**Floating docking head for small robots: product brief**

**Who and why**
- Integrators whose robots pick up tools and fixtures that never stand quite in place. The head must give way to meet the tool, then hold it rigidly where it was met.

**What it must do**
- Float ±2 mm in both side directions and ±2° in twist.
- Carry 2 kg, centre of mass up to 150 mm from the tool's seat, with the axis upright or level.
- Lock by motor at whatever offset was found, within 2 s. When open, return to centre in both attitudes.
- Upright, yield 2 mm along one axis to a side push under 20 N.
- Keep its hold without power, yet open by hand.
- Accept a tool one way round only, and report it only within 1 mm of its seat.
- Empty, press a finger with no more than 140 N (ISO/TS 15066).
- Survive a push of 80 N on its rim.

**Limits**
- 220 × 220 mm, 220 mm high, 3 kg.
- Dry indoor assembly cells.

**Must fit**
- Robot wrist: ISO 9409-1-50-4-M6.
- Tool spigot: hardened steel, 44.9 mm square, 1 mm chamfer. Its floor is 6 mm thick, with a room behind it 37 mm across and 12 mm high. We may specify openings in that floor.
- Supply: 24 V, 2 A and RS-485 through one four-pole, A-coded M12 connector. No compressed air.

**Business**
- 60 a year. Middle price: cost counts, but function comes first.
- We are a small machine builder with mills, lathes and an assembly bench. Suppliers offer sheet metal, casting, moulding, printing, gears, springs, grinding, heat treatment, coating and electronics.

The designer's answer:

## What the loads ask

The hard case is a level axis. The tool weighs 2 × 9.81 = 20 N, and at 150 mm it tilts its seat with 2.9 N·m. The floating part of the head should weigh about 1.1 kg, so the centring springs must lift 3.1 × 9.81 = 30 N. Upright, the same springs may resist with only 20 N at 2 mm. One fixed spring setting can't do both, so the preload must be adjustable.

There is no air, so one 24 V motor has to do the work. The lock must need no power to stay shut.

## How to float, and how to lock there

| Choice | Alternative | Why it loses |
|---|---|---|
| Plate on balls, guided by two crossed slides | Four rubber pads at 60 mm radius | For 20 N at 2 mm each pad gives 2.5 N/mm in shear, about 10 mm round and 16 mm tall. With rubber of 1.5 MPa modulus, 2.9 N·m then tilts the tool about 3°. |
| T-head turning behind the spigot's floor | Ring of locking balls in the socket | The balls ride on the floating part, so their drive must follow 2 mm of float. A T-head on the fixed shaft only needs a wide slot. |
| Four geared screws press on the plate | Clamp thread on the main shaft | A quarter turn of 1 mm pitch gives 0.25 mm, all of it used up by the running gap. |

One quarter turn therefore does both jobs. The T-head draws the tool home, and four spindles clamp the float.

## The floating stack

A square column rises from the flange. Its 26 mm waist guides a steel X slide with a 30 mm window, which gives ±2 mm. A bronze Y slide runs on that in the same way. The middle plate twists on the Y slide's 49.9 mm journal, and four ears hold it down and stop the twist at 2°.

Twenty 5 mm balls on a 31 mm radius carry the plate. With 80 N on the rim at 81 mm, the ears on the far side pull 80 × (81 − 31) / (24 + 31) = 73 N. The near balls then share about 153 N. I estimate that one ball alone bears 180 N before it dents its race.

Four plungers in the plate bear on the waist, each with a 1.9 N/mm spring behind it. A radial screw sets each spring:

- backed out: 6 mm × 1.9 = 11 N, rising to 15 N at 2 mm of float;
- home: 20.2 mm × 1.9 = 38 N, against 30 N of weight.

Two small springs sunk in the plate centre the twist with 0.5 N·m.

## Holding the tool

I ask for a slot of 35.5 × 17.5 mm in the spigot's floor. The T-head is 30 × 12 mm, so it has 2.75 mm all round, enough for full float and twist. Ramps of 10° lift it 0.5 mm onto the floor against four disc springs, on which I count for 210 N, their force at 2.8 mm; the full lift leaves 2.7 mm. The foot's edge, inside its chamfer, lies 21.4 mm from the spigot's centre, and 2 mm nearer to the T-head at full float. That holds 210 × 19.4 mm = 4.1 N·m.

The socket is 45 mm square. Its 2 mm lead-in and the spigot's 1 mm chamfer catch 3 mm. The worst offset is 2 mm plus 0.8 mm from twist at a corner. A 4 mm key pin enters a 4.5 mm hole, which I also ask for in the floor, and refuses a tool that is turned round. An inductive sensor, sunk 0.8 mm, surely sees a tool 0.4 mm from its seat, and nominally one at 0.7 mm.

## Holding the offset

An 88-tooth wheel turns four 20-tooth pinions, so 90° becomes 396°. On M4 threads that lowers the clamp plate by 0.77 mm: 0.25 mm closes the gap and 0.52 mm bends the plate's thin corners. At an estimated 165 N/mm each they give about 340 N, and I count on 320 N.

- Pads at friction 0.3: 96 N. The greased T-head adds about 25 N, counted at a cautious 0.12.
- Worst demand: springs of 42 N on both axes, or 60 N along the diagonal, plus 30 N of weight the same way, 90 N together.

## Torque for the quarter turn

| Item | N·m |
|---|---|
| Clamp at the end of the turn, with losses | 0.8 |
| T-head sliding on the floor, 210 N × 0.15 × 12 mm | 0.4 |
| Needed | 1.2 |
| Gearmotor, 14.7 mN·m × 216 × 0.6 | 1.9 |
| At the driver's current limit | 3 |

A pin at 18.2 mm radius ends the turn; at 3 N·m it takes 165 N. A 698 bearing in the pedestal takes the T-head's pull, and a 688 guides the shaft above. Thrust bearings carry the spindles. Their M4 thread climbs at under 4°, well below its friction angle of 8.5° at 0.15, so the clamp stays shut unpowered. Flats for a 6 mm spanner in the open bay turn the shaft by hand.

With a tool in, the gears turn at up to 3 N·m. At the wheel's pitch radius of 22 mm that is 136 N, on teeth that draw a finger in, so a guard caps them. It sits on the gear block, and two M2.5 screws hold it from the sides. Its roof clears the cap nuts by 0.5 mm and the floating sensor by 0.9 mm, and lies 2.2 mm below the spanner flats.

With the socket empty, the T-head itself lies open to a finger. A limit of 1.2 N·m would give 80 N at its tip, but more than 140 N within 8.6 mm of the axis. So the part sensor cuts the motor's current in the driver's own circuit, and an empty head doesn't turn at all.

## Sixty a year: no dies, no moulds

| Pieces | Material | Process | What it asks of the shape |
|---|---|---|---|
| Housing | 6061-T6 | turned from tube, milled | round inside, flats outside |
| Flange, top plate | 6061-T6 | laser cut, then machined | through holes |
| Cover, bracket, pedestal, gear block, gear guard, middle plate, ring, bars | 6061-T6 | milled | fits reached in one set-up, cutter radii in pockets |
| Channels | 5052-H32 | laser cut, bent | even wall |
| Rolls | 6061-T6 | milled from bar | round stock |
| X slide; Y slide | C45; phosphor bronze | milled; turned and milled | unlike metals where they rub |
| Lower race | O1 | laser cut, hardened, ground | flat |
| Ball cage | acetal | laser cut, faced | flat |
| Clamp plate; pads | phosphor bronze | laser cut, thinned; turned | corners thinned last |
| Wheel, pinions | brass | turned, toothed | bore is the datum |
| Shaft, spindles, posts, cap nuts | stainless 303 | turned | bar stock |
| T-head | stainless 420 | milled, hardened, ramps ground | open ramps |
| Cam hub | C45 | milled | open slot |
| Plungers; spring seats | phosphor bronze; brass | turned | round stock |
| Nut strips | mild steel S235 | laser cut, tapped | flat |
| Driver board | FR4 | etched, placed | notches for the mounting screws |

Bought: gearmotor with encoder, bearings, balls, upper race, disc springs, end switches, sensor, M12 inlet, pins and screws. Coil springs are wound to order.

## Leads across a moving joint

Only the sensor's lead crosses the float. It has slack and a strain-relief grommet at each side. The other leads stay inside the fixed frame. A round board on the housing's cover carries the bridge, the controller and the RS-485 link. Service loops let the cover hang 45 mm down while the plugs are pulled.

## Building and servicing it

1. Housing, inlet, flange, then the pedestal with its shaft.
2. Lower race, X slide, cage and balls, then the loaded middle plate.
3. Gear block with spindles and clamp plate. Each spindle is run into the plate up to its collar and back a quarter turn, so no gauge is needed.
4. Wheel, shim and clip. The pinions go on last, singly, with the lock open. Then the guard covers them, while a key still reaches its screws from above.
5. Top plate with ring, then T-head and disc springs.
6. Gearmotor, cam and switches on their bracket, from below; then the cover. On a robot the cover is bolted to the wrist first, since those four M6 screws go in from its inner side.

The motor comes out the same way, without touching the float.

## Verdict against the brief

| Target | Result |
|---|---|
| Float ±2 mm, ±2° | met, set by windows and ears |
| 2 kg at 150 mm | met at rest: 4.1 against 2.9 N·m at full float; robot acceleration, for which 0.4 g is left, to be asked of the buyer and tested |
| Hold the offset | 121 against 90 N by calculation; friction to be tested, and the gap's tolerance to be worked out, since each 0.1 mm more costs 20 N |
| Lock within 2 s | 90° at 144°/s is 0.63 s, plus a creep at the end; to be tested |
| Return to centre | springs exceed weight by 8 N when level, but the tool's tilt loads the ears with 20 × 200 / 55 = 73 N, which at 0.15 costs 11 N: missed with a tool in, unless the springs get stronger; empty, 38 against 11 N, friction to be tested |
| Side push under 20 N | 15 N from the spring at its soft setting; slide friction to be tested; missed at the stiff setting, with 38 N rising to 42 N |
| Hold unpowered, open by hand | hold met; spanner torque through the gearhead to be tested |
| One way round, seated within 1 mm | key pin met; sensor nominally 0.7 mm, but about 1 mm with its full tolerance, which leaves no margin: each must be set deeper, to its own switching point, and tested |
| Finger force 140 N | met while the part sensor works: empty, the motor has no current and gives 0 N, and the springs press with 60 N at most; missed if that sensor sticks or is fooled, until a second one is added |
| 80 N on the rim | 153 N on the near balls; dent limit to be tested |
| 220 × 220 × 220 mm | met: 198 mm across at full float, 195.5 mm high |
| 3 kg | met by estimate: 2.4 kg planned, nearer 2.7 kg summed by piece |
| Wrist, spigot, supply | met, on a wrist of up to 76 mm across, which leaves the cover's own screws in reach; in the spigot's room the T-head swings 17.8 of 18.5 mm and stands 9.9 of 12 mm high; the motor takes at most 0.7 of 2 A |
| Dry cells | met; the bay is open and unsealed |
| Middle price | not costed; suppliers' prices and shop hours to be added up |

These limits and open points remain:

- Preload is set by hand, so a robot that works in both attitudes needs the stiff setting, and then loses the gentle upright float. That miss waits for the buyer's answer to the question below.
- Nothing measures the locked offset, and the locked head yields to a collision only by slipping in its clamp.
- The T-head's ramps rise 5 × tan 10° = 0.88 mm, and 0.5 mm of that is the normal lift. They draw in a tool that stands up to 0.38 mm short, but the sensor may report one at 0.7 mm, and the T-head then stalls against its floor. Before release the sensor must switch below 0.38 mm, or the ramps must rise higher.
- The pads press above the spring bores, where the plate's roof is 1 mm thick. Its bending under 85 N a pad is still to be worked out.
- The gear block has only 0.9 mm outside each spindle bush.
- Without a tool the motor has no current. The empty head travels loose on its springs, and a T-head that loses its tool before it is fully open has to be turned home with the spanner.
- If the part sensor sticks on, the driver holds the motor to 1.2 N·m, but the T-head then passes 140 N near the axis. Steel laid on the sensor passes for a tool, and frees the full 3 N·m. This hazard needs a second, independent tool sensor, which isn't in the model yet.

## One spring setting for two attitudes

- Question to the buyer: must the open head centre itself with a tool still in it? If not, the springs lift only 1.1 × 9.81 = 11 N, and one preload of 7.5 mm, 14 N rising to 18 N, could serve both attitudes, friction to be tested.

This single setting isn't in the model that follows; it waits for the buyer's answer. Until then, a robot that works in both attitudes misses the gentle side push.

design.py (build123d, millimetres) builds the pieces and their assembly, and ends with product, the parts list, where each made piece names the folder of its shop programs. Its other words: bodies: what moves as one, the first standing still; joins: how the copies of a body hold; joints: a tree, each at 0 in the pose drawn; holds_by: the pair that keeps a setting, or hand, or load; stops: copies that meet at the end of a range; couples: gears, screws, belts and cables; followers: pushed along until they touch; springs: their two ends; cables: drawn only; order: each copy with the way it comes from, and how far; show: about six seconds of the product at work; window: a spring in windows of both bodies; limbs: a latch, tab or flap that bends as part of its piece; carries: the load of its use; yearly: how many are made in a year; spec: the ratings, loads, sizes and flows of such a product; drives: what moves each axis; tools: tool points with their payload. Part 1 of 3:

FILE: design.py
"""Stacked-plate actuator module: a docking head that floats in X, Y and twist, with a motor lock.

A square spigot enters the ring and the upper stack floats to meet it. A quarter turn of the gearmotor
then rides the sprung T-head up over the spigot's lugs and, through four geared spindles, clamps the float
where it stands. Empty, the motor has no current, and the head travels loose on its springs.
"""
import math

from build123d import *


# ---- Travel
FLOAT, TWIST, LOCK = 2, 2, 90  # mm, degrees, degrees

# ---- Shop standards
PITCH = {2: 0.4, 2.5: 0.45, 3: 0.5, 4: 0.7, 6: 1.0, 8: 1.0, 16: 1.5}  # M8 and M16 are the fine threads of sensor and inlet
CLEAR = {2.5: 2.7, 3: 3.2, 4: 4.3, 6: 6.6}
PILOT_PLAY, RUN_PLAY, END_PLAY = 0.03, 0.05, 0.1
COATED_PLAY, CUT_PLAY = 0.1, 0.2  # on hard-anodised faces, of which the coat takes 0.025 each; extra on laser-cut holes
LEAD_IN, EDGE = 0.5, 0.3  # the edges of housing, flange, top plate and ring that a hand meets are broken by EDGE in their programs
DOWEL_D, DOWEL_TIGHT_D, DOWEL_L = 4, 3.98, 10  # m6 pins, tight in one piece and H7 in the other
DOWEL_SLOT_L, DOWEL_SLOT_H = 5, 6  # of two dowels, one locates in its hole and the other only clocks, in a slot

# ---- Housing
HOUSING_D, HOUSING_AF, HOUSING_H, FLAT_H = 97, 89, 93, 76.5
VENT_D, VENT_Z = 10, 84
ROOM_D, NECK_D, UPPER_NECK_H, LOWER_NECK_D, LOWER_NECK_H = 84, 66, 16, 70, 11
INLET_D, INLET_SEAT_D, INLET_SEAT_R, INLET_ANGLE, INLET_Z = 16, 21, 47.3, 135, 50  # screwed into a spot face at the rear, where the wall is thick

# ---- Bottom cover, with the tool's side of ISO 9409-1-50-4-M6
# It is bolted to the robot first, by four M6x12 through the board's notches. Its own screws then pass a wrist of up to 76 across.
COVER_T, COVER_D, COVER_AF, COVER_CORNER_R = 8, 93, 85, 7
COVER_SCREW_R, COVER_DOWEL_R, COVER_BORE_D, COVER_BORE_H = 41.5, 38.5, 7.5, 4.4
MOUNT_PCD, MOUNT_PILOT_D, MOUNT_PILOT_H, MOUNT_DOWEL_D, MOUNT_RELIEF_D = 50, 31.5, 3, 6, 64  # the relief takes the robot's 63 mm flange
BOSS_D, BOSS_H, BOSS_R, BOSS_ANGLE = 6.5, 4, 27.5, 24

# ---- Driver board and its JST PH sockets (ways, x, y, turn)
BOARD_D, BOARD_T, BOARD_NOTCH_W = 64, 1.6, 11
PH_PITCH, PH_HOLE, PH_W, PH_H, PH_MATED, PH_WALL, PH_OFFSET = 2, 0.75, 4.5, 6, 8, 0.5, 0.55
SOCKET_R = 24
SOCKETS = {"Supply": (4, 0, SOCKET_R, 0), "Motor": (6, 0, -SOCKET_R, 0),
           "Switch": (5, SOCKET_R, 0, 90), "Sensor": (3, -SOCKET_R, 0, 90)}

# ---- Flange and top plate
PLATE_D, PLATE_AF, PLATE_T = 170, 162, 5
WINDOW_D, WINDOW_R = 20, 66.5
SPIGOT_H, FLANGE_DOWEL_Y = 2, 40

# ---- Motor bracket: with gearmotor, cam hub and switches it comes out through the housing's bottom
BRACKET_D, BRACKET_H, BRACKET_RIM_D, BRACKET_RIM_T, BRACKET_RECESS_D, BRACKET_SCREW_R = 50, 6.7, 64, 4, 35, 29
SWITCH_SET, NUT_W, NUT_T, NUT_RECESS_H = 0.6, 5, 2.5, 3  # each switch shifts 0.6 either way on its nut strip

# ---- Cable ways
CABLE_HOLE_D, WIRE_HOLE_XY, CABLE_X, HEAD_CABLE_Y, FLANGE_CABLE_Y = 5, 14.5, -13, 53, 36
GROMMET_LIP, GROMMET_BORE, SENSOR_LEAD_D, NECK_WAY_D = 0.8, 3.4, 2.4, 7

# ---- Gearmotor and end switches
GEARHEAD_D, GEARHEAD_L, MOTOR_D, MOTOR_L, ENCODER_L = 32, 34, 31, 30, 8
MOTOR_PCD, MOTOR_PILOT_D, MOTOR_PILOT_H, MOTOR_SHAFT_D, MOTOR_SHAFT_L, MOTOR_FLAT = 26, 16, 2, 6, 17, 2.5
MOTOR_ANGLE = 37  # its screws stand midway between the nut strips
SINK_D = 6.8  # countersink for ISO 10642 M3
SWITCH_L, SWITCH_W, SWITCH_T, SWITCH_PINS, SWITCH_OFFSET = 12.8, 6.5, 5.8, 3.5, 1.95
SWITCH_R, SWITCH_HOLE_X, SWITCH_HOLE_PITCH, BUTTON_D, BUTTON_L, BUTTON_TRAVEL = 7.9, 5, 6.5, 2, 3, 0.65
CAM_BASE_R, CAM_TIP_R, CAM_NOSE_R, CAM_H, CAM_GAP, CAM_SCREW_Z = 6.6, 7.5, 3, 13.2, 0.5, 6
TANG_W, TANG_H, TANG_PLAY = 4, 3.2, 0.1

# ---- Pedestal and gear block: the square column
FOOT_W, FOOT_T, FOOT_SCREW_XY, COLUMN_W, BLOCK_TOP = 64, 6, 27, 46, 148
PEDESTAL_H, CAVITY_W, CAVITY_H, CAVITY_R, FOOT_DOWEL_X, FOOT_DOWEL_Y = 17, 40, 13.5, 4.5, 27.5, 10
WAIST_W, WAIST_R, WAIST_SEAT, TIE_XY, TIE_BORE_D, TIE_BORE_H = 26, 3, 2, 9, 5.8, 4.5
LOWER_BEARING_D, LOWER_BEARING_W, LOWER_RING_D, LOWER_BEARING_SUNK = 19, 6, 11.5, 2  # 698-2Z, which takes the T-head's pull
BEARING_D, BEARING_W, BEARING_RING_D, SEAT_TIGHT, SHAFT_WAY_D = 16, 5, 10.6, 0.01, 13  # 688-2Z; both outer seats N7
BLOCK_BOSS_D, BLOCK_BOSS_H, BLOCK_NECK_AF = 42, 1, 43  # the neck's corners make room for the spindles
STOP_D, STOP_HOLE_D, STOP_L, STOP_R, STOP_SLOT_W, STOP_SLOT_H = 3, 2.97, 6, 18.2, 3.4, 2

# ---- Ball carrier and cross slide, all greased
RACE_D, RACE_T, RACE_WINDOW, THRUST_T = 70, 3, 26.4, 1
BALL_D, BALLS, BALL_R, CAGE_D, CAGE_BORE, CAGE_T, CAGE_HOLE = 5, 20, 31, 70.5, 53.4, 4.5, 5.3
SLIDE_WALL, SLIDE_IN_R, SLIDE_OUT_R, X_SLIDE_R, JOURNAL_D = 2.5, 2.5, 4, 4.2, 50
NOTCH_H, NOTCH_WIDE, NOTCH_NARROW = 6.2, 10, 6.5
EAR_D, EAR_W, EAR_T, EAR_ROOT_D, EAR_ROOT_R, EAR_POCKET_L, EAR_PLAY = 68, 16, 3, 46, 2.2, 35.5, 0.15
# Two springs lie sunk in the middle plate, each between two pins of an ear, and hold the twist at home with 0.5 N m.
TWIST_R, TWIST_SPRING_D, TWIST_SPRING_L, TWIST_WIRE, TWIST_COILS, TWIST_FREE = 29.5, 3.5, 10, 0.5, 8, 13
SPRING_WINDOW_W, SPRING_WINDOW_H, SPRING_RELIEF_W = 3.8, 3.7, 2.1
TWIST_PIN_D, TWIST_PIN_HOLE_D, TWIST_PIN_L, TWIST_PIN_OUT, TWIST_SLOT_W = 2, 1.98, 6, 3.7, 2.4

# ---- Middle plate and radial units
MIDDLE_AF, MIDDLE_T, BAR_L, BAR_T, BAR_SCREW_Y = 143.2, 8, 65, 6, 29
BAR_BORE_D, BAR_BORE_H, RADIAL_HEAD_R, RADIAL_L = 4.8, 2.7, 93, 20
CHANNEL_L, CHANNEL_H, CHANNEL_T, LIP_W, LIP_GAP = 56, 33, 1.2, 7, 7
ROLL_D, ROLL_L, ROLL_Z, ROLL_SCREW_Y, ROLL_EYE_D, ROLL_EYE_H = 10, 47, 10, 8, 6, 2.5
ROLL_FLAT, ROLL_SLOT_W, ROLL_SLOT_H, POST_GAP = 4.2, 7, 6.7, 0.2  # 0.5 clear round each post, and 0.2 to the channel's web
RELIEF_IN_R, RELIEF_RIB, RELIEF_RIM, RELIEF_H, RELIEF_R = 38, 7, 11, 6, 4.5  # pockets in the underside
PLUNGER_D, PLUNGER_STOP_R, SPRING_BORE_D, COLLAR_D, COLLAR_T, PIP_D, PIP_L, STUB_D, STUB_L = 4, 34, 6, 5.7, 1.5, 3.8, 4, 3, 1.5
# 1.9 N/mm. Backed out, the radial screws give 11 N, for an upright axis; home, 38 N, for the 30 N of head and payload lying sideways.
SPRING_D, SPRING_WIRE, SPRING_COILS, SPRING_FREE = 5.7, 0.8, 19, 40.5

# ---- Posts, cap nuts and ring
POST_D, POST_L, POST_Y, CAP_D, CAP_H = 6, 41.5, 19, 10, 6
STUD_L, STUD_THREAD_L, CAP_HEX, CAP_HEX_H, CAP_PILOT_D = 9, 5, 5, 2, 5.1
RING_D, RING_H, SEAT_W, SEAT_RELIEF_D, SEAT_RELIEF_XY, SCALLOP_D, RING_DOWEL_Y = 97, 17, 45, 7, 22.3, 20, 38
SEAT_LEAD_IN, SEAT_LEAD_ANGLE, RING_SCREW_X, RING_SCREW_Y, CENTRE_HOLE_D = FLOAT, 20, 33, 17, 15
RING_POCKET_W, RING_POCKET_L, RING_POCKET_H, RING_POCKET_X = 16, 22, 14, 35.5
SCALLOP_EDGE_R = 0.5
SENSOR_D, SENSOR_L, SENSOR_THREAD_L, SENSOR_NUT_T, SENSOR_Y, SENSOR_SUNK = 8, 16, 12, 4, 17, 0.8

# ---- Gears, spindles and clamp. Teeth, threads and thrust bearings take lithium grease with MoS2; the pads stay dry.
MODULE, WHEEL_TEETH, PINION_TEETH, BACKLASH = 0.5, 88, 20, 0.03  # tooth counts
WHEEL_T, PINION_T, PINION_GAP = 4, 5, 0.1
WHEEL_LIFT, WHEEL_FOOT_D, HUB_D, HUB_H = 0.5, 10.8, 14, 4
SPINDLE_D, SPINDLE_COLLAR_D, SPINDLE_COLLAR_AF, SPINDLE_COLLAR_T, SPINDLE_SCREW_L = 5, 9.2, 8, 1.3, 4.9
BUSH_D, SPINDLE_BEARING_D, SPINDLE_BEARING_H, SPINDLE_RING_D, SPINDLE_RING_H = 6, 10, 4, 5.2, 1.2  # polymer bush and F5-10M
STUD_AF, PINION_SEAT_L, SPINDLE_STUD_L, UNDERCUT_D, UNDERCUT_W = 3.2, 3.8, 5.2, 3, 1.1
CLAMP_W, CLAMP_LEAF_T, CLAMP_T, CLAMP_NUT_L, CLAMP_ROOT_R, CLAMP_IN_R, CLAMP_GAP, BACK_OFF = 10, 1.2, 4, 8, 1, 4.5, 0.25, 0.2
PAD_D, PAD_T, PAD_CROWN_R, PAD_PIN_D = 8, 1.25, 40, 3
# The guard keeps fingers out of the meshes. Its roof lies between the cap nuts and the floating sensor, below the spanner flats.
GUARD_WALL, GUARD_ROOF, GUARD_GAP, GUARD_SKIRT, GUARD_BORE_D, GUARD_SCREW_DROP = 1.5, 1.2, 0.5, 6, 10, 2.5

# ---- Drive shaft and T-head
SHAFT_D = 8
SHAFT_RELIEF_D, SHAFT_COLLAR_D, SHAFT_COLLAR_T, SEAT_OVER = 7.8, 10.5, 1.5, 1
SHAFT_SLIP_D = 7.98  # the upper bearing and the wheel slide on; only the lower bearing is pressed on, against the collar
RELEASE_AF, RELEASE_L, RELEASE_Z = 6, 6, 166  # flats for a spanner, which opens the lock without power
KEY_W, KEY_L, KEYSEAT_H, KEYWAY_TO, CLIP_GROOVE_D, CLIP_T, CLIP_D = 2, 8, 1.2, 4.9, 6, 0.7, 12  # DIN 6885, DIN 6799
SHIM_T = 0.3  # DIN 988, chosen from 0.1 to 0.5 to leave the shaft 0.05 of end play
HEAD_L, HEAD_W, HEAD_T, HEAD_CORNER_R, HEAD_RAMP_W, HEAD_RAMP_ANGLE = 30, 12, 4, 2.5, 5, 10
HEAD_SQUARE, HEAD_PLAY, HEAD_PILOT_D, WASHER_T = 6, 0.1, 6.2, 1
DISCS, DISC_D, DISC_BORE, DISC_T, DISC_FREE, DISC_FITTED = 4, 12, 6.2, 0.5, 0.85, 0.8  # DIN 2093, in series
# The tool brings its own spigot, of hardened steel: 44.9 square with a 1 mm chamfer. Its floor, greased, makes two lugs beside a slot
# of 35.5 x 17.5 along X, under a room 37 across and 12 high, and has a 4.5 hole for the key pin.
LUG_T, HEAD_LIFT, HEAD_PULL = 6, 0.5, 210

# ---- Heights above the floor, and sizes that follow from others
BOARD_Z = COVER_T + BOSS_H
MOTOR_Z = HOUSING_H - SPIGOT_H
FOOT_Z = HOUSING_H + PLATE_T
SWITCH_Z = MOTOR_Z + BRACKET_H
CAM_Z = FOOT_Z + CAM_GAP
LOWER_BEARING_Z = FOOT_Z + CAVITY_H + LOWER_BEARING_SUNK
RACE_Z = FOOT_Z + PEDESTAL_H
SLIDE_Z = RACE_Z + RACE_T
MIDDLE_Z = SLIDE_Z + BALL_D + THRUST_T
RADIAL_Z = MIDDLE_Z + MIDDLE_T / 2
BLOCK_Z = MIDDLE_Z + MIDDLE_T
CLAMP_Z = BLOCK_Z + CLAMP_GAP + PAD_T
SPINDLE_Z = CLAMP_Z + CLAMP_T + BACK_OFF + SPINDLE_COLLAR_T
BUSH_Z = SPINDLE_Z + SPINDLE_BEARING_H
PINION_Z = BLOCK_TOP + PINION_GAP
WHEEL_H = WHEEL_LIFT + WHEEL_T + HUB_H
CLIP_Z = BLOCK_TOP + WHEEL_H + SHIM_T + END_PLAY / 2
TOP_Z = BLOCK_Z + POST_L
RING_Z = TOP_Z + PLATE_T
HEAD_Z = RING_Z + LUG_T - HEAD_LIFT
HEAD_RISE = HEAD_RAMP_W * math.tan(math.radians(HEAD_RAMP_ANGLE))
STACK_Z, STACK_H = HEAD_Z + HEAD_T, DISCS * DISC_FITTED
SEAT_LEAD_H = SEAT_LEAD_IN / math.tan(math.radians(SEAT_LEAD_ANGLE))
BLOCK_H = BLOCK_TOP - BLOCK_Z
BLOCK_NECK_H = BUSH_Z - BLOCK_Z
WAIST_TOP = BLOCK_Z + WAIST_SEAT - FOOT_Z
SLIDE_H = BLOCK_Z - END_PLAY - SLIDE_Z
X_SLIDE_L = WAIST_W + 2 * FLOAT + 2 * SLIDE_WALL
X_SLIDE_W = WAIST_W + 2 * SLIDE_WALL
EAR_POCKET_W = EAR_W + EAR_D * math.sin(math.radians(TWIST))
EAR_POCKET_H = EAR_T + END_PLAY + EAR_PLAY
TWIST_Z = BLOCK_Z - EAR_POCKET_H - SPRING_WINDOW_H + TWIST_SPRING_D / 2
TWIST_PIN_R = math.hypot(TWIST_R, TWIST_SPRING_L / 2)
TWIST_PIN_ANGLE = math.degrees(math.asin((TWIST_SPRING_L + TWIST_PIN_D) / 2 / TWIST_PIN_R))
EDGE_X = MIDDLE_AF / 2
BAR_X = EDGE_X + CHANNEL_T
POST_X = EDGE_X - POST_GAP - POST_D / 2
LIP_GAP_Z = CHANNEL_T - RUN_PLAY + LIP_GAP
PLUNGER_L = PLUNGER_STOP_R - WAIST_W / 2
SPRING_X = PLUNGER_STOP_R + COLLAR_T
SPRING_L = RADIAL_HEAD_R - RADIAL_L - STUB_L - COLLAR_T - SPRING_X
PRELOAD_TRAVEL = RADIAL_HEAD_R - BAR_X - BAR_T  # until the screw's head seats on its bar; the full float is still free there
GEAR_R = MODULE * (WHEEL_TEETH + PINION_TEETH) / 2
GEAR_RATIO = WHEEL_TEETH / PINION_TEETH
GUARD_R = MODULE * (PINION_TEETH + 2) / 2 + GUARD_GAP + GUARD_WALL
GUARD_W = GEAR_R * math.sqrt(2) + 2 * GUARD_R
GUARD_H = PINION_GAP + PINION_T + CAP_H + GUARD_GAP
# The stroke of 0.77 closes the gap of 0.25 and bends each corner of the clamp plate 0.5, at 165 N/mm and 310 MPa.
# No gauge sets it: each spindle is run into the plate up to its collar, and back a quarter turn. The pinions go on last, singly, with the lock open.
CLAMP_TRAVEL = LOCK * GEAR_RATIO * PITCH[4] / 360
CLAMP_FORCE = 320  # N; at a friction of 0.3 it holds 96 N and the T-head 25 more, against 50 to 90 N of springs and a payload lying sideways
CLIP_GROOVE_W = CLIP_T + 0.05
JOURNAL_L = PINION_Z - SPINDLE_Z
# The drive shaft's own zero is the shoulder under its lower bearing.
SHAFT_UPPER_SEAT = BLOCK_TOP - BEARING_W - SEAT_OVER - LOWER_BEARING_Z
SHAFT_KEY_Z = BLOCK_TOP + WHEEL_H / 2 - LOWER_BEARING_Z
SHAFT_GROOVE_Z = CLIP_Z - LOWER_BEARING_Z
SHAFT_SQUARE_Z = HEAD_Z - LOWER_BEARING_Z
SHAFT_PIN_Z = SHAFT_SQUARE_Z + HEAD_T
SHAFT_TOP = SHAFT_PIN_Z + STACK_H
THREAD_DEPTH = {"tie": 8, "bar": 7, "post": 8, "ring": 9, "shaft": 9, "boss": 6, "guard": 5, "cover": 7.5}  # blind threads


def polar(r, count, start=0.0):
    """Evenly spaced places on a circle."""
    return [(r * math.cos(math.radians(start + 360 * k / count)), r * math.sin(math.radians(start + 360 * k / count))) for k in range(count)]


def corners(x, y):
    return [(x, y), (-x, y), (-x, -y), (x, -y)]


def turned(x, y, angle):
    c, s = math.cos(math.radians(angle)), math.sin(math.radians(angle))
    return (x * c - y * s, x * s + y * c)


# ---- Hole patterns
SIDES = (0, 90, 180, 270)
FOOT_SCREWS = corners(FOOT_SCREW_XY, FOOT_SCREW_XY)
FOOT_DOWELS = [(FOOT_DOWEL_X, FOOT_DOWEL_Y), (-FOOT_DOWEL_X, -FOOT_DOWEL_Y)]  # they take the shear: the screws stand close to the edge
FLANGE_DOWEL = (0, FLANGE_DOWEL_Y)
COVER_SCREWS = polar(COVER_SCREW_R, 4, 45)
COVER_DOWEL = (0, COVER_DOWEL_R)
MOUNT_HOLES = polar(MOUNT_PCD / 2, 4, 45)
MOUNT_DOWEL = (MOUNT_PCD / 2, 0)
BOSSES = polar(BOSS_R, 4, BOSS_ANGLE)
MOTOR_SCREWS = polar(MOTOR_PCD / 2, 4, MOTOR_ANGLE)
SWITCH_SIDES = (90, 0)  # open, locked
NUT_CENTRE = (SWITCH_R + SWITCH_HOLE_X, -SWITCH_OFFSET)
NUT_HOLES = [(0, s * SWITCH_HOLE_PITCH / 2) for s in (1, -1)]
SWITCH_SCREWS = [turned(NUT_CENTRE[0], NUT_CENTRE[1] + y, a) for a in SWITCH_SIDES for _, y in NUT_HOLES]
BRACKET_SCREWS = polar(BRACKET_SCREW_R, 4, 45)
BRACKET_DOWEL = (0, -BRACKET_SCREW_R)
WIRE_HOLE, HEAD_CABLE_HOLE, FLANGE_CABLE_HOLE = (WIRE_HOLE_XY, WIRE_HOLE_XY), (CABLE_X, HEAD_CABLE_Y), (CABLE_X, FLANGE_CABLE_Y)
TWIST_SIDES = (45, 225)
TWIST_PINS = [turned(TWIST_PIN_R, 0, a + s * TWIST_PIN_ANGLE) for a in TWIST_SIDES for s in (1, -1)]
FLANGE_WINDOWS = polar(WINDOW_R, 8, 22.5)
TOP_WINDOWS = polar(WINDOW_R, 4, 45)
TIES = corners(TIE_XY, TIE_XY)
SPINDLES = polar(GEAR_R, 4, 45)
CLAMP_NUTS, CLAMP_CORNERS = polar(GEAR_R, 4), corners(GEAR_R, GEAR_R)  # on the clamp plate, which lies turned by 45 degrees
PADS = [turned(x, y, 45) for x, y in CLAMP_CORNERS]
BALL_PLACES = polar(BALL_R, BALLS)
POSTS = [turned(POST_X, s * POST_Y, a) for a in SIDES for s in (-1, 1)]
RING_SCREWS = corners(RING_SCREW_X, RING_SCREW_Y)
RING_DOWELS = [(0, RING_DOWEL_Y), (0, -RING_DOWEL_Y)]
KEY_PIN = (0, -SENSOR_Y)
STOP_ANGLE = 135  # where the stop pin stands with the lock open
OCTAGON = [turned(EDGE_X, s * BAR_L / 2, a) for a in SIDES for s in (-1, 1)]

UP, DOWN = (Align.CENTER, Align.CENTER, Align.MIN), (Align.CENTER, Align.CENTER, Align.MAX)


def socket_pins(name):
    """Where a board socket's pins stand, from pin 1."""
    ways, x, y, turn = SOCKETS[name]
    return [(x + u, y + v) for u, v in (turned((k - (ways - 1) / 2) * PH_PITCH, 0, turn) for k in range(ways))]


# ---- Features that many pieces have; each cuts down from the places in force
def from_below(places, z=0.0):
    return [Pos(x, y, z) * Rot(180, 0, 0) for x, y in places]


def from_above(places, z):
    return [Pos(x, y, z) for x, y in places]


def bore(d, depth):
    Cylinder(d / 2, depth, align=DOWN, mode=Mode.SUBTRACT)


def lead_in(d, size=LEAD_IN):
    Cone(d / 2, d / 2 + size, size, align=DOWN, mode=Mode.SUBTRACT)


def drill_depth(size, depth):
    return depth + 3 * PITCH[size]


def tapped(size, depth):
    """A blind thread, with the tap drill three pitches deeper."""
    bore(size, depth)
    bore(size - PITCH[size], drill_depth(size, depth))


def section(points):
    """A half section in (radius, z), to revolve about Z."""
    with BuildSketch(Plane.XZ) as half:
        Polygon(*points, align=None)
    return half.sketch


def hexagon(af):
    with BuildSketch() as shape:
        RegularPolygon(af / 2, 6, major_radius=False)
    return shape.sketch


def gear_outline(teeth):
    """Involute spur teeth of 20 degrees, one of them on +X."""
    pitch_r = MODULE * teeth / 2
    base_r, tip_r, root_r = pitch_r * math.cos(math.radians(20)), pitch_r + MODULE, pitch_r - 1.25 * MODULE
    involute = lambda r: math.tan(a := math.acos(base_r / r)) - a
    half = lambda r: math.degrees((math.pi * MODULE / 2 - BACKLASH) / (2 * pitch_r) + involute(pitch_r) - involute(max(r, base_r)))
    start_r, step = max(base_r, root_r), 360 / teeth
    root = lambda k, side: turned(root_r, 0, k * step + side * (half(root_r) + math.degrees(0.3 * (start_r - root_r) / root_r)))
    flank = [start_r, (start_r + tip_r) / 2, tip_r]
    with BuildSketch() as outline:
        with BuildLine():
            for k in range(teeth):
                at = lambda r, side: turned(r, 0, k * step + side * half(r))
                for side in (-1, 1):
                    ThreePointArc(*[at(r, side) for r in flank])
                    if root_r < start_r:
                        Line(root(k, side), at(start_r, side))
                Line(at(tip_r, -1), at(tip_r, 1))
                Line(root(k, 1), root(k + 1, -1))
        make_face()
    return outline.sketch


# ---- Outlines that the milling programs follow too
def plate_outline():
    with BuildSketch() as outline:
        Circle(PLATE_D / 2)
        Rectangle(PLATE_AF, PLATE_AF, mode=Mode.INTERSECT)
    return outline.sketch


def dowel_slot(place):
    """It points at the other dowel, across the centre, and takes up the scatter of their distance."""
    with BuildSketch() as outline:
        with Locations(place):
            SlotOverall(DOWEL_SLOT_L, DOWEL_D + PILOT_PLAY, rotation=math.degrees(math.atan2(place[1], place[0])))
    return outline.sketch


def cover_outline(play=0.0):
    with BuildSketch() as outline:
        Circle((COVER_D - play) / 2)
        Rectangle(COVER_AF - play, COVER_AF - play, mode=Mode.INTERSECT)
        fillet(outline.vertices(), COVER_CORNER_R - play / 2)
    return outline.sketch


def board_outline():
    """Four notches pass the heads of the mounting screws."""
    with BuildSketch() as outline:
        Circle(BOARD_D / 2)
        with PolarLocations((MOUNT_PCD + BOARD_D) / 4, 4, 45):
            SlotCenterToCenter((BOARD_D - MOUNT_PCD) / 2, BOARD_NOTCH_W, mode=Mode.SUBTRACT)
    return outline.sketch


def neck_outline():
    with BuildSketch() as outline:
        Rectangle(COLUMN_W, COLUMN_W)
        Rectangle(BLOCK_NECK_AF, BLOCK_NECK_AF, rotation=45, mode=Mode.INTERSECT)
    return outline.sketch


def stud_outline():
    """A spindle's M4 stud with its two flats"""
    with BuildSketch() as outline:
        Circle(2)
        Rectangle(SPINDLE_D, STUD_AF, mode=Mode.INTERSECT)
    return outline.sketch


def cam_outline():
    """A base circle with one lobe on +Y, joined by tangents."""
    nose = CAM_TIP_R - CAM_NOSE_R
    spread = math.degrees(math.acos((CAM_BASE_R - CAM_NOSE_R) / nose))
    on_base = [turned(0, CAM_BASE_R, s * spread) for s in (1, -1)]
    on_nose = [(x, y + nose) for x, y in (turned(0, CAM_NOSE_R, s * spread) for s in (1, -1))]
    with BuildSketch() as outline:
        with BuildLine():
            ThreePointArc(on_base[0], (0, -CAM_BASE_R), on_base[1])
            Line(on_base[1], on_nose[1])
            ThreePointArc(on_nose[1], (0, CAM_TIP_R), on_nose[0])
            Line(on_nose[0], on_base[0])
        make_face()
    return outline.sketch


def motor_shaft_outline():
    with BuildSketch() as outline:
        Circle(MOTOR_SHAFT_D / 2)
        with Locations((0, -MOTOR_FLAT)):
            Rectangle(MOTOR_SHAFT_D, MOTOR_SHAFT_D, align=(Align.CENTER, Align.MAX), mode=Mode.SUBTRACT)
    return outline.sketch


def nut_outline(play=0.0):
    with BuildSketch() as outline:
        SlotCenterToCenter(SWITCH_HOLE_PITCH, NUT_W + 2 * play, rotation=90)
    return outline.sketch


def nut_recess():
    return Pos(NUT_CENTRE) * nut_outline(SWITCH_SET + END_PLAY)


def spring_window():
    """A twist spring's pocket on +X. The ear's pins swing in the arc; cross slots keep the cutter's corners off the spring's seats."""
    swing = TWIST_PIN_ANGLE + TWIST
    with BuildSketch() as outline:
        with BuildLine() as path:
            CenterArc((0, 0), TWIST_PIN_R, -swing, 2 * swing)
        SlotArc(path.wire(), TWIST_SLOT_W)
        with Locations((TWIST_R, 0)):
            Rectangle(SPRING_WINDOW_W, TWIST_SPRING_L)
            with GridLocations(0, TWIST_SPRING_L - SPRING_RELIEF_W, 1, 2):
                SlotCenterToCenter(SPRING_WINDOW_W, SPRING_RELIEF_W)
    return outline.sketch


def stop_slot():
    """An arc slot whose ends meet the stop pin at open and at locked."""
    short = math.degrees((STOP_SLOT_W - STOP_D) / 2 / STOP_R)
    with BuildSketch() as slot:
        with BuildLine() as path:
            CenterArc((0, 0), STOP_R, STOP_ANGLE - LOCK + short, LOCK - 2 * short)
        SlotArc(path.wire(), STOP_SLOT_W)
    return slot.sketch


def ear_outline():
    with BuildSketch() as outline:
        for angle in (45, 135):
            Rectangle(EAR_D + 2, EAR_W, rotation=angle)
        Circle(EAR_D / 2, mode=Mode.INTERSECT)
        Circle(EAR_ROOT_D / 2)
        fillet(outline.vertices().filter_by(lambda v: math.hypot(v.X, v.Y) < JOURNAL_D / 2), EAR_ROOT_R)
    return outline.sketch


def relief_outline():
    """One of the middle plate's four pockets, between two spring bores."""
    far, near = EDGE_X - RELIEF_RIM, BAR_L / 2 + RELIEF_RIB / 2
    with BuildSketch() as outline:
        Polygon((RELIEF_RIB, RELIEF_RIB), (far, RELIEF_RIB), (far, near), (near, far), (RELIEF_RIB, far), align=None)
        Circle(RELIEF_IN_R, mode=Mode.SUBTRACT)
        fillet(outline.vertices(), RELIEF_R)
    return outline.sketch


def ring_outline():
    with BuildSketch() as outline:
        Circle(RING_D / 2)
        with Locations(polar(RING_D / 2, 4, 45)):
            Circle(SCALLOP_D / 2, mode=Mode.SUBTRACT)
        fillet(outline.vertices(), SCALLOP_EDGE_R)
    return outline.sketch


def guard_room():
    """Room for the wheel and the four pinions"""
    with BuildSketch() as outline:
        Circle(MODULE * (WHEEL_TEETH + 2) / 2 + GUARD_GAP)
        with Locations(SPINDLES):
            Circle(GUARD_R - GUARD_WALL)
    return outline.sketch


def clamp_outline():
    """A square frame round the column, with a spindle in the middle of each side."""
    with BuildSketch() as outline:
        RectangleRounded(2 * GEAR_R + CLAMP_W, 2 * GEAR_R + CLAMP_W, CLAMP_W / 2)
        RectangleRounded(2 * GEAR_R - CLAMP_W, 2 * GEAR_R - CLAMP_W, CLAMP_IN_R, mode=Mode.SUBTRACT)
    return outline.sketch


def head_outline():
    with BuildSketch() as outline:
        Circle(HEAD_L / 2)
        Rectangle(HEAD_L + 2, HEAD_W, mode=Mode.INTERSECT)
        fillet(outline.vertices(), HEAD_CORNER_R)
    return outline.sketch


# ---- Fixed pieces
def housing_section():
    out, room, neck, lower_neck, c = HOUSING_D / 2, ROOM_D / 2, NECK_D / 2, LOWER_NECK_D / 2, LEAD_IN
    lower, upper = COVER_T + LOWER_NECK_H, HOUSING_H - UPPER_NECK_H
    return [(lower_neck, 0), (out, 0), (out, HOUSING_H), (neck + c, HOUSING_H), (neck, HOUSING_H - c), (neck, upper), (room, upper),
            (room, lower), (lower_neck, lower)]


def inlet_seat():
    return Rot(0, 0, INLET_ANGLE) * Pos(INLET_SEAT_R, 0, INLET_Z) * Rot(0, 90, 0)


def make_housing():
    with BuildPart() as part:
        revolve(section(housing_section()), Axis.Z)
        with BuildSketch():
            Circle(HOUSING_D)
            Rectangle(HOUSING_AF, HOUSING_AF, mode=Mode.SUBTRACT)
        extrude(amount=FLAT_H, mode=Mode.SUBTRACT)
        extrude(cover_outline(), COVER_T, mode=Mode.SUBTRACT)
        chamfer(part.faces().sort_by(Axis.Z)[0].inner_wires()[0].edges(), EDGE)
        with Locations(from_above(FOOT_SCREWS, HOUSING_H)):
            bore(6, UPPER_NECK_H)
        with Locations(from_above([FLANGE_DOWEL], HOUSING_H)):
            bore(DOWEL_TIGHT_D, UPPER_NECK_H)
        with Locations(from_above([FLANGE_CABLE_HOLE], HOUSING_H)):
            bore(NECK_WAY_D, UPPER_NECK_H)
        with Locations(from_below(COVER_SCREWS, COVER_T)):
            tapped(4, THREAD_DEPTH["cover"])
        with Locations(from_below([COVER_DOWEL], COVER_T)):
            bore(DOWEL_TIGHT_D, LOWER_NECK_H)
        with Locations(Pos(HOUSING_D / 2, 0, VENT_Z) * Rot(0, 90, 0)):
            bore(VENT_D, HOUSING_D / 4)
        with Locations(inlet_seat()):
            Cylinder(INLET_SEAT_D / 2, HOUSING_D / 4, align=UP, mode=Mode.SUBTRACT)
            bore(INLET_D, HOUSING_D / 4)
    return part.part


def make_bottom_cover():
    with BuildPart() as part:
        extrude(cover_outline(END_PLAY), COVER_T)
        chamfer(part.edges().group_by(Axis.Z)[-1], LEAD_IN)
        with Locations(from_above(BOSSES, COVER_T)):
            Cylinder(BOSS_D / 2, BOSS_H, align=UP)
        with Locations(from_above(BOSSES, BOARD_Z)):
            tapped(3, THREAD_DEPTH["boss"])
        # ISO 9409-1-50-4-M6, tool side: a male pilot, four clearance holes and the dowel hole
        with Locations(from_below([(0, 0)])):
            bore(MOUNT_RELIEF_D, MOUNT_PILOT_H)
        Cylinder((MOUNT_PILOT_D - PILOT_PLAY) / 2, MOUNT_PILOT_H, align=UP)
        chamfer(part.edges(Select.LAST).sort_by(Axis.Z)[0], LEAD_IN)
        with Locations(from_below(MOUNT_HOLES)):
            bore(CLEAR[6], COVER_T)
        with Locations(from_below([MOUNT_DOWEL])):
            bore(MOUNT_DOWEL_D, COVER_T)
        with Locations(from_below(COVER_SCREWS)):
            bore(CLEAR[4], COVER_T)
            bore(COVER_BORE_D, COVER_BORE_H)
        with Locations(from_below([COVER_DOWEL])):
            bore(DOWEL_D, COVER_T)
    return part.part


def make_driver_board():
    with BuildPart() as part:
        with BuildSketch():
            add(board_outline())
            with Locations(BOSSES):
                Circle(CLEAR[3] / 2, mode=Mode.SUBTRACT)
            with Locations([pin for name in SOCKETS for pin in socket_pins(name)]):
                Circle(PH_HOLE / 2, mode=Mode.SUBTRACT)
        extrude(amount=BOARD_T)
    return part.part


def make_flange():
    with BuildPart() as part:
        extrude(plate_outline(), PLATE_T)
        Cylinder((NECK_D - PILOT_PLAY) / 2, SPIGOT_H, align=DOWN)
        chamfer(part.edges().sort_by(Axis.Z)[0], LEAD_IN)
        for places, d in ((FLANGE_WINDOWS, WINDOW_D), (FOOT_SCREWS, CLEAR[6]), ([FLANGE_DOWEL], DOWEL_D), (FOOT_DOWELS + [BRACKET_DOWEL], DOWEL_TIGHT_D),
                          ([(0, 0)], BRACKET_D), (BRACKET_SCREWS, 3), ([FLANGE_CABLE_HOLE], CABLE_HOLE_D)):
            with Locations(places):
                Hole(d / 2)
        with Locations(from_below([(0, 0)], -SPIGOT_H)):
            lead_in(BRACKET_D)
    return part.part


def bracket_section():
    plug, rim, recess, pilot, c = (BRACKET_D - PILOT_PLAY) / 2, BRACKET_RIM_D / 2, BRACKET_RECESS_D / 2, MOTOR_PILOT_D / 2, LEAD_IN
    return [(pilot, BRACKET_H), (plug - c, BRACKET_H), (plug, BRACKET_H - c), (plug, 0), (rim, 0), (rim, -BRACKET_RIM_T),
            (recess, -BRACKET_RIM_T), (recess, 0), (pilot + c, 0), (pilot, c)]


def make_motor_bracket():
    """The motor's face and the rim's seat are z = 0."""
    with BuildPart() as part:
        revolve(section(bracket_section()), Axis.Z)
        for places, d in ((BRACKET_SCREWS + MOTOR_SCREWS, CLEAR[3]), ([BRACKET_DOWEL], DOWEL_D), ([WIRE_HOLE], CABLE_HOLE_D), (SWITCH_SCREWS, 2 + 2 * SWITCH_SET)):
            with Locations(places):
                Hole(d / 2)
        with Locations(from_above(MOTOR_SCREWS, BRACKET_H)):
            lead_in(CLEAR[3], (SINK_D - CLEAR[3]) / 2)
        for angle in SWITCH_SIDES:
            extrude(Rot(0, 0, angle) * nut_recess(), NUT_RECESS_H, dir=(0, 0, 1), mode=Mode.SUBTRACT)
    return part.part


def make_nut_strip():
    with BuildPart() as part:
        extrude(nut_outline(), NUT_T)
        with Locations(NUT_HOLES):
            Hole(1)
    return part.part


def make_pedestal():
    with BuildPart() as part:
        Box(FOOT_W, FOOT_W, FOOT_T, align=UP)
        Box(COLUMN_W, COLUMN_W, PEDESTAL_H, align=UP)
        # The waist guides the X slide and takes the plungers' push.
        with BuildSketch():
            RectangleRounded(WAIST_W, WAIST_W, WAIST_R)
        extrude(amount=WAIST_TOP)
        chamfer(part.edges().group_by(Axis.Z)[-1], LEAD_IN)
        # Room for the cam hub and the two end switches
        with BuildSketch():
            RectangleRounded(CAVITY_W, CAVITY_W, CAVITY_R)
        extrude(amount=CAVITY_H, mode=Mode.SUBTRACT)
        Hole(SHAFT_WAY_D / 2)
        with Locations(from_below([(0, 0)], CAVITY_H)):
            bore(LOWER_BEARING_D - SEAT_TIGHT, LOWER_BEARING_SUNK + LOWER_BEARING_W)
            lead_in(LOWER_BEARING_D - SEAT_TIGHT, EDGE)
        for places, d in ((FOOT_SCREWS, CLEAR[6]), (FOOT_DOWELS[1:], DOWEL_D)):
            with Locations(places):
                Hole(d / 2)
        extrude(dowel_slot(FOOT_DOWELS[0]), FOOT_T, mode=Mode.SUBTRACT)
        with Locations(from_above(TIES, WAIST_TOP)):
            tapped(3, THREAD_DEPTH["tie"])
    return part.part


def make_lower_race():
    with BuildPart() as part:
        with BuildSketch():
            Circle(RACE_D / 2)
            RectangleRounded(RACE_WINDOW, RACE_WINDOW, WAIST_R, mode=Mode.SUBTRACT)
        extrude(amount=RACE_T)
    return part.part


def guard_screws(x, z):
    """Places of the guard's two screws, with +Z pointing outward"""
    return [Rot(0, 0, angle) * Pos(x, 0, z) * Rot(0, 90, 0) for angle in (0, 180)]


def make_gear_block():
    with BuildPart() as part:
        Cylinder(BLOCK_BOSS_D / 2, BLOCK_BOSS_H, align=UP)
        extrude(Pos(0, 0, BLOCK_BOSS_H) * neck_outline(), BLOCK_NECK_H - BLOCK_BOSS_H)
        with BuildSketch(Plane.XY.offset(BLOCK_NECK_H)):
            Rectangle(COLUMN_W, COLUMN_W)
        extrude(amount=BLOCK_H - BLOCK_NECK_H)
        # The square seat locates and clocks the block on the pedestal's waist.
        with BuildSketch():
            RectangleRounded(WAIST_W + COATED_PLAY, WAIST_W + COATED_PLAY, SLIDE_IN_R)
        extrude(amount=WAIST_SEAT, mode=Mode.SUBTRACT)
        Hole(SHAFT_WAY_D / 2)
        with Locations((0, 0, BLOCK_H)):
            bore(BEARING_D - SEAT_TIGHT, BEARING_W)
            lead_in(BEARING_D - SEAT_TIGHT, EDGE)
        with Locations(from_above(SPINDLES, BLOCK_H)):
            Hole(BUSH_D / 2)
        with Locations(from_above(TIES, BLOCK_H)):
            CounterBoreHole(CLEAR[3] / 2, TIE_BORE_D / 2, TIE_BORE_H)
        extrude(Pos(0, 0, BLOCK_H) * stop_slot(), STOP_SLOT_H, dir=(0, 0, -1), mode=Mode.SUBTRACT)
        with Locations(guard_screws(COLUMN_W / 2, BLOCK_H - GUARD_SCREW_DROP)):
            tapped(2.5, THREAD_DEPTH["guard"])
    return part.part


def make_gear_guard():
    """It fits round the gear block's square and sits on the block's top, which is z = 0."""
    with BuildPart() as part:
        with BuildSketch(Plane.XY.offset(-GUARD_SKIRT)):
            RectangleRounded(GUARD_W, GUARD_W, GUARD_R)
        extrude(amount=GUARD_SKIRT + GUARD_H + GUARD_ROOF)
        chamfer(part.edges().group_by(Axis.Z)[-1], EDGE)
        extrude(Pos(0, 0, -GUARD_SKIRT) * guard_room(), GUARD_SKIRT + GUARD_H, dir=(0, 0, 1), mode=Mode.SUBTRACT)
        Box(COLUMN_W + COATED_PLAY, COLUMN_W + COATED_PLAY, GUARD_SKIRT, align=DOWN, mode=Mode.SUBTRACT)
        Hole(GUARD_BORE_D / 2)
        with Locations(guard_screws(GUARD_W / 2, -GUARD_SCREW_DROP)):
            bore(CLEAR[2.5], (GUARD_W - COLUMN_W) / 2)
    return part.part


# ---- Lock drive
def make_cam_hub():
    with BuildPart() as part:
        extrude(cam_outline(), CAM_H, dir=(0, 0, 1))
        # The flat in the bore carries the torque; the set screw only keeps the hub in place.
        extrude(motor_shaft_outline(), CAM_H, dir=(0, 0, 1), mode=Mode.SUBTRACT)
        with Locations(from_below([(0, 0)])):
            lead_in(2 * MOTOR_FLAT, MOTOR_SHAFT_D / 2 - MOTOR_FLAT + EDGE)
        # The slot drives the shaft's tang and lets it find its own centre.
        with BuildSketch(Plane.YZ):
            flank = [(TANG_W / 2, CAM_H - TANG_H), (TANG_W / 2, CAM_H - EDGE), (TANG_W / 2 + EDGE, CAM_H)]
            Polygon(*flank, *[(-y, z) for y, z in flank[::-1]], align=None)
        extrude(amount=CAM_TIP_R, both=True, mode=Mode.SUBTRACT)
        with Locations(Pos(0, -CAM_BASE_R, CAM_SCREW_Z) * Rot(90, 0, 0)):
            bore(3, CAM_BASE_R)
    return part.part


def shaft_section():
    seat, slip, free, collar, groove, c = SHAFT_D / 2, SHAFT_SLIP_D / 2, SHAFT_RELIEF_D / 2, SHAFT_COLLAR_D / 2, CLIP_GROOVE_D / 2, EDGE
    foot, lower, slot, ramp = -SHAFT_COLLAR_T - TANG_H, LOWER_BEARING_W + SEAT_OVER, SHAFT_GROOVE_Z + CLIP_GROOVE_W, 0.5
    pin = (HEAD_SQUARE - HEAD_PLAY) / 2
    return [(0, foot), (collar - c, foot), (collar, foot + c), (collar, 0), (seat, 0), (seat, lower), (free, lower + ramp),
            (free, SHAFT_UPPER_SEAT - ramp), (slip, SHAFT_UPPER_SEAT), (slip, SHAFT_GROOVE_Z), (groove, SHAFT_GROOVE_Z), (groove, slot),
            (free, slot), (free, SHAFT_PIN_Z - c), (free - c, SHAFT_PIN_Z), (pin, SHAFT_PIN_Z), (pin, SHAFT_TOP - c / 2), (pin - c / 2, SHAFT_TOP), (0, SHAFT_TOP)]


def make_drive_shaft():
    with BuildPart() as part:
        revolve(section(shaft_section()), Axis.Z)
        with BuildSketch(Plane.XY.offset(-SHAFT_COLLAR_T)):
            Circle(SHAFT_COLLAR_D)
            Rectangle(2 * SHAFT_COLLAR_D, TANG_W - TANG_PLAY, mode=Mode.SUBTRACT)
        extrude(amount=-TANG_H, mode=Mode.SUBTRACT)
        with BuildSketch(Plane.XY.offset(SHAFT_SQUARE_Z)):
            Circle(SHAFT_D)
            Rectangle(HEAD_SQUARE - HEAD_PLAY, HEAD_SQUARE - HEAD_PLAY, mode=Mode.SUBTRACT)
        extrude(amount=HEAD_T, mode=Mode.SUBTRACT)
        with BuildSketch(Plane.XY.offset(RELEASE_Z - LOWER_BEARING_Z)):
            Circle(SHAFT_D)
            Rectangle(RELEASE_AF, 2 * SHAFT_D, mode=Mode.SUBTRACT)
        extrude(amount=RELEASE_L / 2, both=True, mode=Mode.SUBTRACT)
        with BuildSketch(Plane.YZ.offset(SHAFT_D / 2)):
            with Locations((0, SHAFT_KEY_Z)):
                SlotOverall(KEY_L, KEY_W, rotation=90)
        extrude(amount=-KEYSEAT_H, mode=Mode.SUBTRACT)
        with Locations((0, 0, SHAFT_TOP)):
            tapped(4, THREAD_DEPTH["shaft"])
    return part.part


def make_wheel():
    with BuildPart() as part:
        extrude(Pos(0, 0, WHEEL_LIFT) * gear_outline(WHEEL_TEETH), WHEEL_T, dir=(0, 0, 1))
        Cylinder(WHEEL_FOOT_D / 2, WHEEL_LIFT, align=UP)
        with Locations((0, 0, WHEEL_H)):
            Cylinder(HUB_D / 2, HUB_H, align=DOWN)
        with BuildSketch():
            Circle(SHAFT_D / 2)
            Rectangle(KEYWAY_TO, KEY_W, align=(Align.MIN, Align.CENTER))
            with Locations(turned(STOP_R, 0, STOP_ANGLE)):
                Circle(STOP_HOLE_D / 2)
        extrude(amount=WHEEL_H, mode=Mode.SUBTRACT)
    return part.part


def pinion_section():
    tip, c = MODULE * (PINION_TEETH + 2) / 2, LEAD_IN
    return [(0, 0), (tip - c, 0), (tip, c), (tip, PINION_T - c), (tip - c, PINION_T), (0, PINION_T)]


def make_pinion():
    """The teeth's ends are chamfered, to slide into mesh."""
    with BuildPart() as part:
        extrude(gear_outline(PINION_TEETH), PINION_T, dir=(0, 0, 1))
        revolve(section(pinion_section()), Axis.Z, mode=Mode.INTERSECT)
        extrude(stud_outline(), PINION_T, mode=Mode.SUBTRACT)
    return part.part


def spindle_section():
    journal, collar, neck, c = (SPINDLE_D - RUN_PLAY) / 2, SPINDLE_COLLAR_D / 2, UNDERCUT_D / 2, LEAD_IN
    tip, seat_top = -SPINDLE_COLLAR_T - SPINDLE_SCREW_L, JOURNAL_L + PINION_SEAT_L
    top = seat_top + SPINDLE_STUD_L
    return [(0, tip), (2 - c, tip), (2, tip + c), (2, -SPINDLE_COLLAR_T - UNDERCUT_W), (neck, -SPINDLE_COLLAR_T - UNDERCUT_W),
            (neck, -SPINDLE_COLLAR_T), (collar, -SPINDLE_COLLAR_T), (collar, 0), (journal, 0), (journal, JOURNAL_L), (2, JOURNAL_L),
            (2, seat_top), (neck, seat_top), (neck, seat_top + UNDERCUT_W), (2, seat_top + UNDERCUT_W),
            (2, top - c), (2 - c, top), (0, top)]


def make_spindle():
    """M4 lead screw below the collar; journal and M4 stud above it. A spanner holds the collar while the cap nut takes 1 N m."""
    with BuildPart() as part:
        revolve(section(spindle_section()), Axis.Z)
        with BuildSketch():
            Circle(SPINDLE_COLLAR_D)
            add(hexagon(SPINDLE_COLLAR_AF), mode=Mode.SUBTRACT)
        extrude(amount=-SPINDLE_COLLAR_T, mode=Mode.SUBTRACT)
        # Two flats drive the pinion, and leave it 8 mm2 of shoulder.
        with BuildSketch(Plane.XY.offset(JOURNAL_L)):
            Circle(SPINDLE_D)
            Rectangle(2 * SPINDLE_D, STUD_AF - PILOT_PLAY, mode=Mode.SUBTRACT)
        extrude(amount=PINION_SEAT_L + SPINDLE_STUD_L, mode=Mode.SUBTRACT)
    return part.part


def make_clamp_plate():
    """Four nuts joined by thin corners, which are the clamp's springs: they give along Z and are stiff sideways."""
    with BuildPart() as part:
        extrude(clamp_outline(), CLAMP_LEAF_T)
        with PolarLocations(GEAR_R, 4):
            Box(CLAMP_W, CLAMP_NUT_L, CLAMP_T, align=UP)
        roots = part.edges().filter_by_position(Axis.Z, CLAMP_LEAF_T - 0.01, CLAMP_LEAF_T + 0.01).filter_by(lambda edge: abs(edge.length - CLAMP_W) < 0.01)
        fillet(roots, CLAMP_ROOT_R)
        for places, d in ((CLAMP_NUTS, 4), (CLAMP_CORNERS, PAD_PIN_D)):
            with Locations(places):
                Hole(d / 2)
    return part.part


def make_clamp_pad():
    """Crowned, since its corner of the clamp plate tilts as it bends."""
    rim, pin, top = PAD_D / 2, (PAD_PIN_D - RUN_PLAY) / 2, PAD_T + CLAMP_LEAF_T
    crown = PAD_CROWN_R - math.sqrt(PAD_CROWN_R ** 2 - rim ** 2)
    with BuildPart() as part:
        with BuildSketch(Plane.XZ):
            with BuildLine():
                Polyline((rim, crown), (rim, PAD_T), (pin, PAD_T), (pin, top), (0, top), (0, 0))
                RadiusArc((0, 0), (rim, crown), -PAD_CROWN_R)
            make_face()
        revolve(axis=Axis.Z)
    return part.part


def make_t_head():
    with BuildPart() as part:
        extrude(head_outline(), HEAD_T)
        # The ramps lift it onto the lugs, and draw home a spigot that stands 0.4 short; locked, it lies on the land between them.
        with BuildSketch(Plane.YZ):
            Polygon((HEAD_W / 2 - HEAD_RAMP_W, 0), (HEAD_W / 2, 0), (HEAD_W / 2, HEAD_RISE), align=None)
            mirror(about=Plane.YZ)
        extrude(amount=HEAD_L / 2, both=True, mode=Mode.SUBTRACT)
        with BuildSketch():
            RectangleRounded(HEAD_SQUARE, HEAD_SQUARE, LEAD_IN)
            Circle(HEAD_PILOT_D / 2)
        extrude(amount=HEAD_T, mode=Mode.SUBTRACT)
    return part.part


def make_cap_nut():
    with BuildPart() as part:
        Cylinder(CAP_D / 2, CAP_H, align=UP)
        chamfer(part.edges().filter_by(GeomType.CIRCLE), EDGE)
        Hole(2)
        with Locations((0, 0, CAP_H)):
            bore(CAP_PILOT_D, CAP_HEX_H)
        extrude(Pos(0, 0, CAP_H) * hexagon(CAP_HEX), -CAP_HEX_H, mode=Mode.SUBTRACT)
    return part.part


# ---- Float
def make_x_slide():
    """Slides along X on the waist; its window's ends are the stops."""
    with BuildPart() as part:
        with BuildSketch():
            RectangleRounded(X_SLIDE_L - RUN_PLAY, X_SLIDE_W, X_SLIDE_R)
        extrude(amount=SLIDE_H)
        chamfer(part.edges().group_by(Axis.Z)[-1], LEAD_IN)
        with BuildSketch():
            RectangleRounded(WAIST_W + 2 * FLOAT, WAIST_W + COATED_PLAY, SLIDE_IN_R)
        extrude(amount=SLIDE_H, mode=Mode.SUBTRACT)
        with BuildSketch(Plane.XY.offset(SLIDE_H)):
            Rectangle(JOURNAL_D, NOTCH_WIDE)
            Rectangle(NOTCH_NARROW, JOURNAL_D)
        extrude(amount=-NOTCH_H, mode=Mode.SUBTRACT)
    return part.part


def make_y_slide():
    """Slides along Y on the X slide. The middle plate twists on its rim; its ears hold the plate down and end the twist."""
    with BuildPart() as part:
        Cylinder((JOURNAL_D - COATED_PLAY) / 2, SLIDE_H - EAR_T, align=UP)
        chamfer(part.edges().sort_by(Axis.Z)[0], LEAD_IN)
        with Locations((0, 0, SLIDE_H)):
            Cylinder(EAR_D / 2, EAR_T, align=DOWN)
        with BuildSketch(Plane.XY.offset(SLIDE_H)):
            Circle(EAR_D)
            add(ear_outline(), mode=Mode.SUBTRACT)
        extrude(amount=-EAR_T - EDGE, mode=Mode.SUBTRACT)
        with BuildSketch():
            RectangleRounded(X_SLIDE_L, X_SLIDE_W + 2 * FLOAT, SLIDE_OUT_R)
        extrude(amount=SLIDE_H, mode=Mode.SUBTRACT)
        with BuildSketch(Plane.XY.offset(SLIDE_H)):
            Rectangle(EAR_D, NOTCH_NARROW)
            Rectangle(NOTCH_NARROW, EAR_D)
        extrude(amount=-NOTCH_H, mode=Mode.SUBTRACT)
        with Locations(TWIST_PINS):
            Hole(TWIST_PIN_HOLE_D / 2)
    return part.part


def make_ball_cage():
    with BuildPart() as part:
        with BuildSketch():
            Circle(CAGE_D / 2)
            Circle(CAGE_BORE / 2, mode=Mode.SUBTRACT)
            with Locations(BALL_PLACES):
                Circle(CAGE_HOLE / 2, mode=Mode.SUBTRACT)
        extrude(amount=CAGE_T)
    return part.part


def make_middle_plate():
    with BuildPart() as part:
        with BuildSketch():
            Polygon(*OCTAGON, align=None)
            Circle(JOURNAL_D / 2, mode=Mode.SUBTRACT)
            with Locations(POSTS):
                Circle(CLEAR[3] / 2, mode=Mode.SUBTRACT)
            with Locations(HEAD_CABLE_HOLE):
                Circle(CABLE_HOLE_D / 2, mode=Mode.SUBTRACT)
        extrude(amount=MIDDLE_T)
        with Locations((0, 0, MIDDLE_T)):
            lead_in(JOURNAL_D, EDGE)
        with BuildSketch(Plane.XY.offset(MIDDLE_T)):
            for angle in (45, 135):
                RectangleRounded(2 * EAR_POCKET_L, EAR_POCKET_W, SLIDE_IN_R, rotation=angle)
        extrude(amount=-EAR_POCKET_H, mode=Mode.SUBTRACT)
        for angle in TWIST_SIDES:
            extrude(Pos(0, 0, MIDDLE_T - EAR_POCKET_H) * Rot(0, 0, angle) * spring_window(), SPRING_WINDOW_H, dir=(0, 0, -1), mode=Mode.SUBTRACT)
        for angle in SIDES:
            extrude(Rot(0, 0, angle) * relief_outline(), RELIEF_H, dir=(0, 0, 1), mode=Mode.SUBTRACT)
            edge = lambda y: Rot(0, 0, angle) * Pos(EDGE_X, y, MIDDLE_T / 2) * Rot(0, 90, 0)
            # The step between the two bores is the plunger's home stop.
            with Locations(edge(0)):
                bore(SPRING_BORE_D, EDGE_X - PLUNGER_STOP_R)
                bore(PLUNGER_D, EDGE_X)
                lead_in(SPRING_BORE_D, EDGE)
            with Locations(edge(BAR_SCREW_Y), edge(-BAR_SCREW_Y)):
                tapped(2.5, THREAD_DEPTH["bar"])
    return part.part

def plunger_section():
    nose, collar, pip, c = (PLUNGER_D - COATED_PLAY) / 2, COLLAR_D / 2, PIP_D / 2, EDGE
    top = COLLAR_T + PIP_L
    return [(0, -PLUNGER_L), (nose - c, -PLUNGER_L), (nose, c - PLUNGER_L), (nose, 0), (collar, 0), (collar, COLLAR_T), (pip, COLLAR_T),
            (pip, top - c), (pip - c, top), (0, top)]


def make_plunger():
    with BuildPart() as part:
        revolve(section(plunger_section()), Axis.Z)
    return part.part


def seat_section():
    """The stub reaches through the channel to the screw's tip."""
    stub, collar, pip, c, face = STUB_D / 2, COLLAR_D / 2, PIP_D / 2, EDGE, STUB_L + COLLAR_T
    top = face + PIP_L
    return [(0, 0), (stub - c, 0), (stub, c), (stub, STUB_L), (collar, STUB_L), (collar, face), (pip, face), (pip, top - c), (pip - c, top), (0, top)]


def make_spring_seat():
    with BuildPart() as part:
        revolve(section(seat_section()), Axis.Z)
    return part.part


def make_centring_spring():
    with BuildPart() as part:
        Cylinder(SPRING_D / 2, SPRING_L, align=UP)
        Hole(SPRING_D / 2 - SPRING_WIRE)
    return part.part


def make_twist_spring():
    with BuildPart() as part:
        Cylinder(TWIST_SPRING_D / 2, TWIST_SPRING_L, align=UP)
        Hole(TWIST_SPRING_D / 2 - TWIST_WIRE)
    return part.part


def make_channel():
    """The web's outer face is z = 0 and the lips rise; X runs along it."""
    t, zone = CHANNEL_T, 2 * CHANNEL_T
    with BuildPart() as part:
        with BuildSketch(Plane.YZ):
            with Locations((0, LIP_W)):
                RectangleRounded(CHANNEL_H, 2 * LIP_W, zone)
                RectangleRounded(CHANNEL_H - 2 * t, 2 * (LIP_W - t), t, mode=Mode.SUBTRACT)
            Rectangle(CHANNEL_H, 2 * LIP_W, mode=Mode.INTERSECT)
        extrude(amount=CHANNEL_L / 2, both=True)
        # Tabs that lie behind the bar's ends
        Box(BAR_L, MIDDLE_T, t, align=UP)
        # Gaps in the lips for the posts and their screws
        for side in (1, -1):
            with BuildSketch(Plane.XZ.offset(side * CHANNEL_H / 2)):
                with Locations((POST_Y, LIP_GAP_Z), (-POST_Y, LIP_GAP_Z)):
                    SlotOverall(2 * LIP_GAP, LIP_GAP, rotation=90)
            extrude(amount=-side * zone, mode=Mode.SUBTRACT)
        with Locations(corners(ROLL_SCREW_Y, ROLL_Z) + [(BAR_SCREW_Y, 0), (-BAR_SCREW_Y, 0)]):
            Cylinder((CLEAR[2.5] + CUT_PLAY) / 2, t, align=UP, mode=Mode.SUBTRACT)
        Hole((CLEAR[4] + CUT_PLAY) / 2)
    return part.part
